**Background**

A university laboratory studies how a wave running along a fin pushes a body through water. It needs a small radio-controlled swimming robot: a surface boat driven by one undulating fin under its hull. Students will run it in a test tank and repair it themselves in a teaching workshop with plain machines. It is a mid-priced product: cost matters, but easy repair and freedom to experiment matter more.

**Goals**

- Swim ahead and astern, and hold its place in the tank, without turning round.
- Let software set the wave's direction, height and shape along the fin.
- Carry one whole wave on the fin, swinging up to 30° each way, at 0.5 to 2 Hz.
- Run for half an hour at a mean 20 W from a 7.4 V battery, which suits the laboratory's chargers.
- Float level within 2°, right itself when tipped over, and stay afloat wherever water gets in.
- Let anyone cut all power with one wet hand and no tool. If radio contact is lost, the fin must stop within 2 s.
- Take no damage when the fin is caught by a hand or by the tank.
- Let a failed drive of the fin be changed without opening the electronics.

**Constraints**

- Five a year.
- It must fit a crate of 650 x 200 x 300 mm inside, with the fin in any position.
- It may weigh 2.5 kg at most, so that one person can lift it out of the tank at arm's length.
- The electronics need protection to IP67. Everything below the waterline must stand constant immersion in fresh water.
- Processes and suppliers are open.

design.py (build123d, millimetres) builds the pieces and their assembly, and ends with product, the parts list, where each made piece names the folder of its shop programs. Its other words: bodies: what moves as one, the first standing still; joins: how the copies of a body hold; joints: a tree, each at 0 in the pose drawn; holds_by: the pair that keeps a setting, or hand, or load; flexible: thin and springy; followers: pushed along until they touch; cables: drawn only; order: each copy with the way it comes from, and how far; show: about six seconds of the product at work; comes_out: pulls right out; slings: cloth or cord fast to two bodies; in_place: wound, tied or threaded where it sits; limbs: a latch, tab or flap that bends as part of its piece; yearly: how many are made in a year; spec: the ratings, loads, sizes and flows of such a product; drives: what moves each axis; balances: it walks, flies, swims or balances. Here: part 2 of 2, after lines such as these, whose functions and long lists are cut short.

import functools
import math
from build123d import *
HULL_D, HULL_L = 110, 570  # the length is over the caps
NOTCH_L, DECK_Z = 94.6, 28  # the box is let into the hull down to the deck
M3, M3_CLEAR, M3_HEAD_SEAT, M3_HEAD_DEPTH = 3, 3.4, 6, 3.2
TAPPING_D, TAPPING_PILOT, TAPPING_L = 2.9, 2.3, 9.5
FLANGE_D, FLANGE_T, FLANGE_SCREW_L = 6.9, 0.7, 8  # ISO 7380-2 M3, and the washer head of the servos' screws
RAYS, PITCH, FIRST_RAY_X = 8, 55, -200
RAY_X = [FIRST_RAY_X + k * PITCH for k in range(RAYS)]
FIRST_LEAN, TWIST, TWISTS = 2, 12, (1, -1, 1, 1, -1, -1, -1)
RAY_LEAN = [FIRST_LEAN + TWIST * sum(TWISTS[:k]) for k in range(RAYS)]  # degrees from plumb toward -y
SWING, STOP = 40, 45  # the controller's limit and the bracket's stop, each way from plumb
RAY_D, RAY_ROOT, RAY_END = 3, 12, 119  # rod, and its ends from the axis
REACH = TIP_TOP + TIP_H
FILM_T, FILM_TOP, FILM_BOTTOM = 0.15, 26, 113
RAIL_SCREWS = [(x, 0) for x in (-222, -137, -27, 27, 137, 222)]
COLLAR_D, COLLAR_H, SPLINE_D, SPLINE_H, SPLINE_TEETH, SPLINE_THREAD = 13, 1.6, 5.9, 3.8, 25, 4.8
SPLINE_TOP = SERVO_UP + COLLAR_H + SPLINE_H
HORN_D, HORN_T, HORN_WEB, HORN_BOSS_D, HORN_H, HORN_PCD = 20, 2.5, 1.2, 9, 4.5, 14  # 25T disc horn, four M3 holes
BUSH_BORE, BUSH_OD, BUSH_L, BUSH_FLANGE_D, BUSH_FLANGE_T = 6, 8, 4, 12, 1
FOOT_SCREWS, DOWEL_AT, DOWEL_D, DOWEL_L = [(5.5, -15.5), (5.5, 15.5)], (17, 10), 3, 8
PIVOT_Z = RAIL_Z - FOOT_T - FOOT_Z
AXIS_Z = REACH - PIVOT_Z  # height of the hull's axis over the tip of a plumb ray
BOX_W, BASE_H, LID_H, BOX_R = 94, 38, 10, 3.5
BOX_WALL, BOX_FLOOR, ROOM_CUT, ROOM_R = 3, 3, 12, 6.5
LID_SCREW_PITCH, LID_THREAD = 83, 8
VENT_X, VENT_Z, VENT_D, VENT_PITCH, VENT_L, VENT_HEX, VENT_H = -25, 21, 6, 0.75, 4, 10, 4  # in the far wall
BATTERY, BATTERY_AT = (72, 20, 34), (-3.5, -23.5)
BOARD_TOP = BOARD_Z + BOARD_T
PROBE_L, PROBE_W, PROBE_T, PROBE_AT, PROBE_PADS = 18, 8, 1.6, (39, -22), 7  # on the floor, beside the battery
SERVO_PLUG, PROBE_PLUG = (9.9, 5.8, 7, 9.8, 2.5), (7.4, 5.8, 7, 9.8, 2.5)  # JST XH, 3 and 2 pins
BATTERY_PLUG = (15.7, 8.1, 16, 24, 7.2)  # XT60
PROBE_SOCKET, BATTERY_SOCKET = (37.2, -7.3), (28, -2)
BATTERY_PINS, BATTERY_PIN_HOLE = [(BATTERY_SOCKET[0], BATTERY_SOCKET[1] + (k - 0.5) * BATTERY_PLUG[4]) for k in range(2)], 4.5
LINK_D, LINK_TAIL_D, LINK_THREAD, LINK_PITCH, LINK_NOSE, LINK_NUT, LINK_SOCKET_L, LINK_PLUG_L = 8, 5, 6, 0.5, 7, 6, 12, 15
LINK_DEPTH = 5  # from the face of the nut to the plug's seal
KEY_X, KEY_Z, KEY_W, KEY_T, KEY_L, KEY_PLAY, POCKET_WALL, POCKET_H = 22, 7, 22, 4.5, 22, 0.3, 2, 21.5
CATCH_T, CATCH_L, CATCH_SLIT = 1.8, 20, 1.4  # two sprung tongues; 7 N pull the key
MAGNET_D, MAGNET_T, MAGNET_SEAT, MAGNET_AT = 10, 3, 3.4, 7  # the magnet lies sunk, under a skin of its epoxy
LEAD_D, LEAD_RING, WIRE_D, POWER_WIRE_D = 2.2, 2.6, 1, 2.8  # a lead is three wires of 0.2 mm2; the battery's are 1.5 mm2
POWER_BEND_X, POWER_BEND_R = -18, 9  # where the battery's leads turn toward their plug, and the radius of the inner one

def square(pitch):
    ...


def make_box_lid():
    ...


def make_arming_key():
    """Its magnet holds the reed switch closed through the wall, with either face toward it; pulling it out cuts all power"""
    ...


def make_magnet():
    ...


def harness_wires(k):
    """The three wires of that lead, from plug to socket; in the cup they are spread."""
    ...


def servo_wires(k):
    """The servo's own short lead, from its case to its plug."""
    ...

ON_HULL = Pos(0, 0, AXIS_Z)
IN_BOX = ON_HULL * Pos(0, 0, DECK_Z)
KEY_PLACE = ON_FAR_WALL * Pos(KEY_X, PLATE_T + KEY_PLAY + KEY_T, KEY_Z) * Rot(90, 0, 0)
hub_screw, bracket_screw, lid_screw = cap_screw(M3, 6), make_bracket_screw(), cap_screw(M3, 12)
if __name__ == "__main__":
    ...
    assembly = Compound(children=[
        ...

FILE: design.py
        IN_BOX * Pos(0, 0, BASE_H) * make_box_lid(),  # Box lid-1
        *[IN_BOX * Pos(x, y, BASE_H + LID_H - M3_HEAD_DEPTH) * lid_screw for x, y in square(LID_SCREW_PITCH)],  # Lid screw
        KEY_PLACE * make_arming_key(),  # Arming key-1
        KEY_PLACE * Pos(0, MAGNET_AT, KEY_T - MAGNET_SEAT) * make_magnet(),  # Key magnet-1
    ])


# ---------------------------------------------------------------- product

N = range(1, RAYS + 1)
FIN = ["Fin end strip-1", *[f"Fin panel {1 + (way < 0)}-{TWISTS[:bay + 1].count(way)}" for bay, way in enumerate(TWISTS)], "Fin end strip-2"]  # ray n lies between FIN[n - 1] and FIN[n]
SERVO = "underwater hobby servo IP68, standard size, metal gears 280:1, two ball bearings, potentiometer, 180 deg, 83 rpm, 7.4 V (6 to 8.4), 2.4 A, 1 N m"
BOX = "junction box IP67, 94 x 94 x 48"
LINK = "sealed connector IP68, 3 pins, 3 A, keyed"


def copies(name, count, station=1):
    return [f"{name}-{(station - 1) * count + k + 1}" for k in range(count)]


def made(name, material, finish):
    return {name: {"folder": name.lower().replace(" ", "_"), "material": material, "finish": finish}}


def stainless(name, size, **more):
    return {name: {"bought": size, "material": "stainless steel 316", "finish": "stainless steel", **more}}


def thread(male, d, pitch, start, end):
    return {"male": male, "d": d, "pitch": pitch, "from": start, "to": end}


def connector(name, kind, finish, grams):
    return {f"{name} {half}": {"bought": f"{kind}, {words}", "material": "PA6", "finish": finish, "grams": grams}
            for half, words in (("socket", "keyed board socket"), ("plug", "keyed plug"))}


def put(names, way, travel):
    return {"put": [names] if isinstance(names, str) else names, "from": way, "travel": travel}


def swung(n, way):
    return list(Vector(way).rotate(Axis.X, -RAY_LEAN[n - 1]))


def joint_steps(n):
    """One joint is built on the bench and then screwed to the rail. The stub pin goes in first: it centres the hub before the hub's screws are tightened,
    and the servo in the bush before the ears' screws are."""
    return [
        {"group": f"servo {n}", "steps": [
            {"put": [f"Servo case-{n}", f"Servo output-{n}"]}, put(f"Servo horn-{n}", [-1, 0, 0], 10), put(f"Stub pin-{n}", [-1, 0, 0], 10), put(f"Ray hub-{n}", [-1, 0, 0], 15),
            put(copies("Hub screw, thread lock", 2, n), [-1, 0, 0], 15)]},
        {"group": f"joint {n}", "steps": [
            {"put": [f"Servo bracket-{n}"]}, put(f"Bush-{n}", [1, 0, 0], 35), {"put": [f"@servo {n}"], "path": [[BUSH_L + 1, 0, 0], [0, 0, -30]]},
            put(copies("Ear screw", 4, n), [1, 0, 0], 35)]},
        put(f"@joint {n}", [0, 0, -1], 45),
        *[{"put": [name], "path": [[0, 0, -FLANGE_SCREW_L - 1], [0, 2 * y, 0]]} for name, (_, y) in zip(copies("Bracket screw, nylon patch", 2, n), FOOT_SCREWS)],
        {"put": [f"Lead socket-{n}"], "path": [[-LINK_NOSE - 1, 0, 0], [0, -15, -15]]}, {"put": [f"Lead plug-{n}"], "path": [[LINK_NUT, 0, 0], [0, -15, -15]]}]


def catch(side):
    """One of the key's two sprung tongues."""
    slit, root = KEY_W / 2 - CATCH_T - CATCH_SLIT / 2, (KEY_PLACE * Pos(side * (KEY_W - CATCH_T) / 2, CATCH_L, KEY_T / 2)).position
    x = sorted((side * slit, side * KEY_W))
    return {"name": f"key tongue {1 + (side > 0)}", "of": "Arming key-1", "box": [[x[0], -1, -1], [x[1], CATCH_L - 1, KEY_T + 1]], "at": list(root), "axis": [0, side, 0], "range": [0, 3.5]}


def cable(d, finish, way, frame=ON_HULL):
    return {"d": d, "finish": finish, "through": [["hull", [round(c, 2) for c in (frame * Pos(point)).position], [round(c, 3) for c in Vector(heading).normalized()]] for point, heading in way]}


def battery_wire(pole):
    """It leaves the plug sideways, to keep under the lid, and is long enough to draw the plug while the pack is strapped in."""
    x, y = BATTERY_PINS[pole > 0]
    face, z = BATTERY_AT[1] + BATTERY[1] / 2, BOARD_TOP + BATTERY_PLUG[3] - POWER_WIRE_D / 2
    radius = POWER_BEND_R + y - BATTERY_PINS[0][1]
    return [((POWER_BEND_X - radius, face, z), (0, 1, 0)), ((POWER_BEND_X, face + radius, z), (1, 0, 0)), ((x - 3, y, z), (1, 0, 0))]


def probe_wire(pole):
    x, y, top = PROBE_AT[0] + pole * PROBE_PLUG[4] / 2, PROBE_AT[1] + PROBE_PADS, BOARD_TOP + PROBE_PLUG[3]
    plug_x = PROBE_SOCKET[0] + pole * PROBE_PLUG[4] / 2
    return [((x, y, BOX_FLOOR + PROBE_T), (0, 0, 1)), ((x, y, top), (0, 0, 1)),
            (((x + plug_x) / 2, (y + PROBE_SOCKET[1]) / 2, top + (PROBE_SOCKET[1] - y) / 2), (plug_x - x, PROBE_SOCKET[1] - y, 0)), ((plug_x, PROBE_SOCKET[1], top), (0, 0, -1))]


def wave(phase, amplitude=30):
    return {f"ray {n}": round(amplitude * math.sin(math.radians(phase - (n - 1) * 360 / (RAYS - 1))) - RAY_LEAN[n - 1], 1) for n in N}


product = {
    "name": "Knifefish-fin swimming robot, a surface boat with one undulating fin",
    "yearly": 5,
    "pieces": {
        **made("Hull", "foam", "#f2101e paint"), **made("End cap", "PVC", "#f2101e paint"), **made("Keel", "PVC", "dark grey plastic"),
        **made("Servo rail", "aluminium 6061-T6", "black anodised"), **made("Trim weight", "stainless steel 316", "blackened steel"),
        **made("Servo bracket", "ABS", "black plastic"), **made("Ray hub", "aluminium 6061-T6", "black anodised"),
        **made("Stub pin", "stainless steel 316", "stainless steel"), **made("Ray tip", "ABS", "black plastic"),
        **made("Ray", "stainless spring steel 301", "blackened steel"),
        # The film is translucent latex, cut as a fan: 56 long in each bay at its root and 62 at its free edge, where the water fills the spare like a sail.
        # The working wave (26 degrees between rays) stretches that edge by 21% and takes 0.07 N m; the limit of 35 degrees, by 41% and 0.16 N m.
        **made("Fin panel 1", "rubber NR", "clear"), **made("Fin panel 2", "rubber NR", "clear"), **made("Fin end strip", "rubber NR", "clear"),
        **made("Tray", "ABS", "black plastic"), **made("Cable entry", "resin", "#b9bbb7 plastic"), **made("Arming key", "ABS", "black plastic"),
        **made("Battery pad", "foam", "black foam"), **made("Controller board", "FR4", "green"), **made("Leak probe", "FR4", "green"),
        "Box base": {"bought": f"{BOX}, grey base with brass nuts", "material": "ABS", "finish": "#b9bbb7 plastic",
                     "threads": [*[thread(False, M3, 0.5, [x, y, BASE_H], [x, y, BASE_H - LID_THREAD]) for x, y in square(LID_SCREW_PITCH)],
                                 thread(False, VENT_D, VENT_PITCH, [VENT_X, BOX_W / 2, VENT_Z], [VENT_X, BOX_W / 2 - BOX_WALL, VENT_Z])]},
        "Box lid": {"bought": f"{BOX}, smoked lid", "material": "PC", "finish": "#5a5455 clear"},
        "Lid gasket": {"bought": f"{BOX}, gasket foamed into the lid", "material": "foam", "finish": "black foam"},
        "Box vent": {"bought": "membrane breather vent M6 x 0.75, IP68, with captive seal", "material": "PA6", "finish": "#b9bbb7 plastic", "grams": 0.5,
                     "threads": [thread(True, VENT_D, VENT_PITCH, [0, 0, 0], [0, 0, -VENT_L])]},
        "Servo case": {"bought": SERVO, "material": "PA6-GF30", "finish": "black plastic", "grams": 54},
        "Servo output": {"bought": SERVO, "material": "stainless steel 316", "finish": "stainless steel", "grams": 1.1,
                         "threads": [thread(False, M3, 0.5, [0, 0, SPLINE_TOP], [0, 0, SPLINE_TOP - SPLINE_THREAD])]},
        "Servo horn": {"bought": "disc horn 25T, 20 mm, four M3 holes on 14", "material": "aluminium 6061-T6", "finish": "black anodised", "grams": 2,
                       "threads": [thread(False, M3, 0.5, [s * HORN_PCD / 2, 0, 0], [s * HORN_PCD / 2, 0, -HORN_T]) for s in (-1, 1)]},
        "Bush": {"bought": "flanged plain bush 6 x 8 x 4, flange 12, plastic", "material": "acetal (POM)", "finish": "dark grey plastic", "grams": 0.2},
        "Battery": {"bought": "lithium polymer battery pack 2S 7.4 V 2.2 Ah 25C, with protection board and thermistor", "material": "foil pouch, lithium polymer", "finish": "dark grey plastic", "grams": 110},
        "Battery strap": {"bought": "hook-and-loop strap 12 mm", "material": "fabric", "finish": "black fabric", "grams": 2},
        **connector("Servo", "JST XH, 3 pins, 3 A", "white plastic", 0.4), **connector("Probe", "JST XH, 2 pins, 3 A", "white plastic", 0.3),
        **connector("Battery", "XT60, 2 pins, 30 A", "yellow plastic", 3),
        "Lead socket": {"bought": f"{LINK}, socket", "material": "PBT-GF30", "finish": "black plastic", "grams": 1.5,
                        "threads": [thread(True, LINK_THREAD, LINK_PITCH, [0, 0, 0], [0, 0, LINK_NOSE])]},
        "Lead plug": {"bought": f"{LINK}, plug with coupling nut", "material": "PBT-GF30", "finish": "black plastic", "grams": 1.5,
                      "threads": [thread(False, LINK_THREAD, LINK_PITCH, [0, 0, 0], [0, 0, LINK_DEPTH])]},
        "Spiral wrap": {"bought": "spiral cable wrap 9 mm, natural polyethylene", "material": "LDPE", "finish": "#d8d0d4 plastic", "grams": 4, "flexible": True},
        "Entry potting": {"bought": "epoxy potting compound for cable penetrators", "material": "epoxy", "finish": "black plastic", "grams": 1.5},
        "Key magnet": {"bought": "MAGNET 10x3"},
        **stainless("Dowel", "ISO2338 3x8"), **stainless("Rail screw", "ISO10642 M4x14"),
        **stainless("Weight screw, thread lock", "ISO4762 M4x10"),
        **stainless("Hub screw, thread lock", "ISO4762 M3x6"), **stainless("Lid screw", "ISO4762 M3x12"),
        **stainless("Grub screw, thread lock", "ISO4026 M3x4"), **stainless("Board screw", "TAPPING 2.9x9.5"),
        **stainless("Bracket screw, nylon patch", "flanged button head screw ISO 7380-2, M3 x 8", threads=[thread(True, M3, 0.5, [0, 0, 0], [0, 0, -FLANGE_SCREW_L])]),
        **stainless("Ear screw", "washer-head tapping screw for plastics, 2.9 x 9.5", threads=[thread(True, TAPPING_D, -1.3, [0, 0, 0], [0, 0, -TAPPING_L])]),
    },
    "bodies": {
        "hull": ["Hull-1"],
        **{f"ray {n}": [f"{name}-{n}" for name in ("Servo output", "Servo horn", "Ray hub", "Stub pin", "Ray", "Grub screw, thread lock", "Ray tip")]
           + copies("Hub screw, thread lock", 2, n) + [FIN[n]] + FIN[:1] * (n == 1) for n in N},
        "key": ["Arming key-1", "Key magnet-1"],
    },
    "joins": [
        # Caps, keel and cable entry are bonded with epoxy, and the box is bedded on its deck in polyurethane sealant.
        *[[name, "Hull-1", "glue"] for name in ("End cap-1", "End cap-2", "Keel-1", "Box base-1")],
        ["Cable entry-1", "Box base-1", "glue"], ["Entry potting-1", "Cable entry-1", "glue"], ["Lid gasket-1", "Box lid-1", "glue"], ["Leak probe-1", "Box base-1", "glue"],
        ["Key magnet-1", "Arming key-1", "glue"], ["Battery pad-1", "Tray-1", "glue"], ["Battery strap-1", "Battery-1", "tie"], ["Battery strap-1", "Tray-1", "tie"],
        *[[f"Dowel-{n}", "Servo rail-1", "press"] for n in N],
        *[[f"Bush-{n}", f"Servo bracket-{n}", "press"] for n in N],
        *[[f"Ray tip-{n}", f"Ray-{n}", "glue"] for n in N],
        # The laps close each sleeve and carry the fin's pull; a drop of glue in the sleeve only keeps it from riding up its rod.
        *[[first, second, "glue"] for n in N for first, second in ((FIN[n - 1], FIN[n]), (FIN[n - 1], f"Ray-{n}"), (FIN[n], f"Ray-{n}"))],
        # A plug is held by its latch or its sprung contacts, and comes out by hand
        *[join for kind, n in [("Probe", 1), ("Battery", 1), *[("Servo", n) for n in N]]
          for join in ([f"{kind} socket-{n}", "Controller board-1", "solder"], [f"{kind} plug-{n}", f"{kind} socket-{n}", "press"])],
    ],
    "joints": [
        *[{"name": f"ray {n}", "type": "hinge", "on": "hull", "moves": f"ray {n}", "at": [x, 0, AXIS_Z + PIVOT_Z], "axis": [-1, 0, 0], "range": [-SWING - lean, SWING - lean]}
          for n, x, lean in zip(N, RAY_X, RAY_LEAN)],
        {"name": "arming key", "type": "slide", "on": "hull", "moves": "key", "at": list(KEY_PLACE.position), "axis": [0, 0, 1], "range": [0, 45], "comes_out": True,
         "holds_by": ["Arming key-1", "Cable entry-1"]},
    ],
    "limbs": [catch(-1), catch(1)],
    "followers": [{"joint": f"key tongue {n}", "between": [f"key tongue {n}", "Cable entry-1"], "toward": -1} for n in (1, 2)],
    "drives": [{"joint": f"ray {n}", "by": [f"Servo case-{n}", f"Servo output-{n}"], "rated": 0.33, "peak": 1, "speed": 500} for n in N],
    # A panel is latex and stretches instead of going taut; the controller keeps neighbouring rays within 35 degrees of each other
    "slings": [[FIN[n], f"ray {n}", f"ray {n + 1}"] for n in N[:-1]],
    "balances": True,  # it swims and floats upright; ashore it lies on its side
    # Battery rail, 7.4 V, 20 A, from a pack that gives 55 A: XT60, 20 A fuse, main MOSFET, which the key's magnet holds on through a reed switch; pulling the key is the stop.
    # Servo rail, 7.4 V, straight from the battery rail through a second MOSFET and a shunt: about 2.5 A when it swims, 19.2 A with all eight servos stalled.
    #   The controller turns it off when the shunt shows a stall for two seconds, on water in the box, on low voltage or after one second without radio contact.
    # Logic rail, 3.3 V, 50 mA: linear regulator on the board, for the ATmega328P, the current amplifier and the nRF24L01 radio.
    # Servos 1 to 8 (motor, driver and potentiometer inside), 2.4 A each when stalled: a resettable fuse each (F2 to F9), which holds 1.5 A and trips at 3 A,
    #   sockets J1 to J8, one three-core lead of the harness,
    #   made to length, and a sealed connector on the servo's bracket, into which the servo's own shortened lead is plugged.
    # Leak probe: socket J9, two wires to the box's floor.
    "cables": [
        *[cable(WIRE_D, finish, way) for k in range(RAYS) for lead in (harness_wires(k), servo_wires(k)) for way, finish in zip(lead, ("blue plastic", "red plastic", "black plastic"))],
        *[cable(POWER_WIRE_D, finish, battery_wire(pole), IN_BOX) for pole, finish in ((-1, "black plastic"), (1, "red plastic"))],
        *[cable(WIRE_D, finish, probe_wire(pole), IN_BOX) for pole, finish in ((-1, "black plastic"), (1, "green plastic"))],
    ],
    "order": [
        # Hull and caps are painted as one after the caps and the keel are in
        {"put": ["Hull-1"]}, put("End cap-1", [-1, 0, 0], 20), put("End cap-2", [1, 0, 0], 20), put("Keel-1", [0, 0, -1], 30),
        {"group": "box", "steps": [{"put": ["Box base-1"]}, put("Leak probe-1", [0, 0, 1], 40)]},
        put("@box", [0, 0, 1], 35), put("Tray-1", [0, 0, 1], 40),
        {"group": "board", "steps": [{"put": ["Controller board-1"]}, put(copies("Servo socket", RAYS) + ["Probe socket-1", "Battery socket-1"], [0, 0, 1], 20)]},
        put("@board", [0, 0, 1], 35), put(copies("Board screw", 4), [0, 0, 1], 35), put("Box vent-1", [0, 1, 0], 10),
        # The harness is made up on the bench: its wires are threaded through the dam, the cup is stood upright and filled, and plugs and sockets are crimped on.
        # The plugs then pass the wall's hole one by one.
        {"group": "harness", "steps": [{"put": ["Cable entry-1"]}, {"put": ["Entry potting-1"], "in_place": "poured"}]},
        put("@harness", [0, 1, 0], 20), put(copies("Servo plug", RAYS) + ["Probe plug-1"], [0, 0, 1], 30), {"put": ["Spiral wrap-1"], "in_place": "wound"},
        {"group": "rail", "steps": [{"put": ["Servo rail-1"]}, put(copies("Dowel", RAYS), [0, 0, -1], 12)]},
        put("@rail", [0, 0, -1], 20), put(copies("Rail screw", len(RAIL_SCREWS)), [0, 0, -1], 25),
        *[step for n in N for step in joint_steps(n)],
        put("Trim weight-1", [0, 0, -1], 30), put(copies("Weight screw, thread lock", 2), [0, 0, -1], 35),
        # The fin is cemented together on the bench and slid onto the first ray; the other rays are pushed through its sleeves into their hubs.
        put("Ray-1", swung(1, (0, 0, -1)), 20),
        {"group": "fin", "steps": [{"put": FIN[:1]}, *[put(FIN[n], swung(n, (0, 1, 0)), 30) for n in N]]},
        put("@fin", swung(1, (0, 0, -1)), RAY_END - FILM_TOP + 5), *[put(f"Ray-{n}", swung(n, (0, 0, -1)), RAY_END - RAY_ROOT) for n in N[1:]],
        *[step for n in N for step in (put(f"Grub screw, thread lock-{n}", swung(n, (0, -1, 0)), 15), put(f"Ray tip-{n}", swung(n, (0, 0, -1)), 10))],
        # The strap is threaded through the tray before that is screwed down, and is only closed here
        put("Battery pad-1", [0, 0, 1], 35), put("Battery-1", [0, 0, 1], 35), {"put": ["Battery strap-1"], "in_place": "threaded"}, put("Battery plug-1", [0, 0, 1], 30),
        {"group": "lid", "steps": [{"put": ["Box lid-1"]}, put("Lid gasket-1", [0, 0, -1], 8)]},
        put("@lid", [0, 0, 1], 15), put(copies("Lid screw", 4), [0, 0, 1], 20),
        {"group": "key", "steps": [{"put": ["Arming key-1"]}, put("Key magnet-1", [0, -1, 0], 8)]}, put("@key", [0, 0, 1], 45),
    ],
    "show": [{"move": wave(0), "seconds": 0.5},
             *[{"move": wave(phase), "seconds": 0.15, "steady": True} for phase in [*range(30, 721, 30), *range(690, 359, -30)]],
             {"move": {f"ray {n}": 0 for n in N}, "seconds": 0.5}],
    "spec": {"grams": 2100, "size": [HULL_L, None, AXIS_Z + DECK_Z + BASE_H + LID_H], "volts": 7.4, "watts": 20, "run_hours": 0.5, "ip": 67, "use": "wet",
             # A ray's tip is held against its stalled servo.
             "loads": [{"on": "Ray tip-1", "newtons": round(1000 / REACH, 1), "way": [0, 1, 0]}]},
}
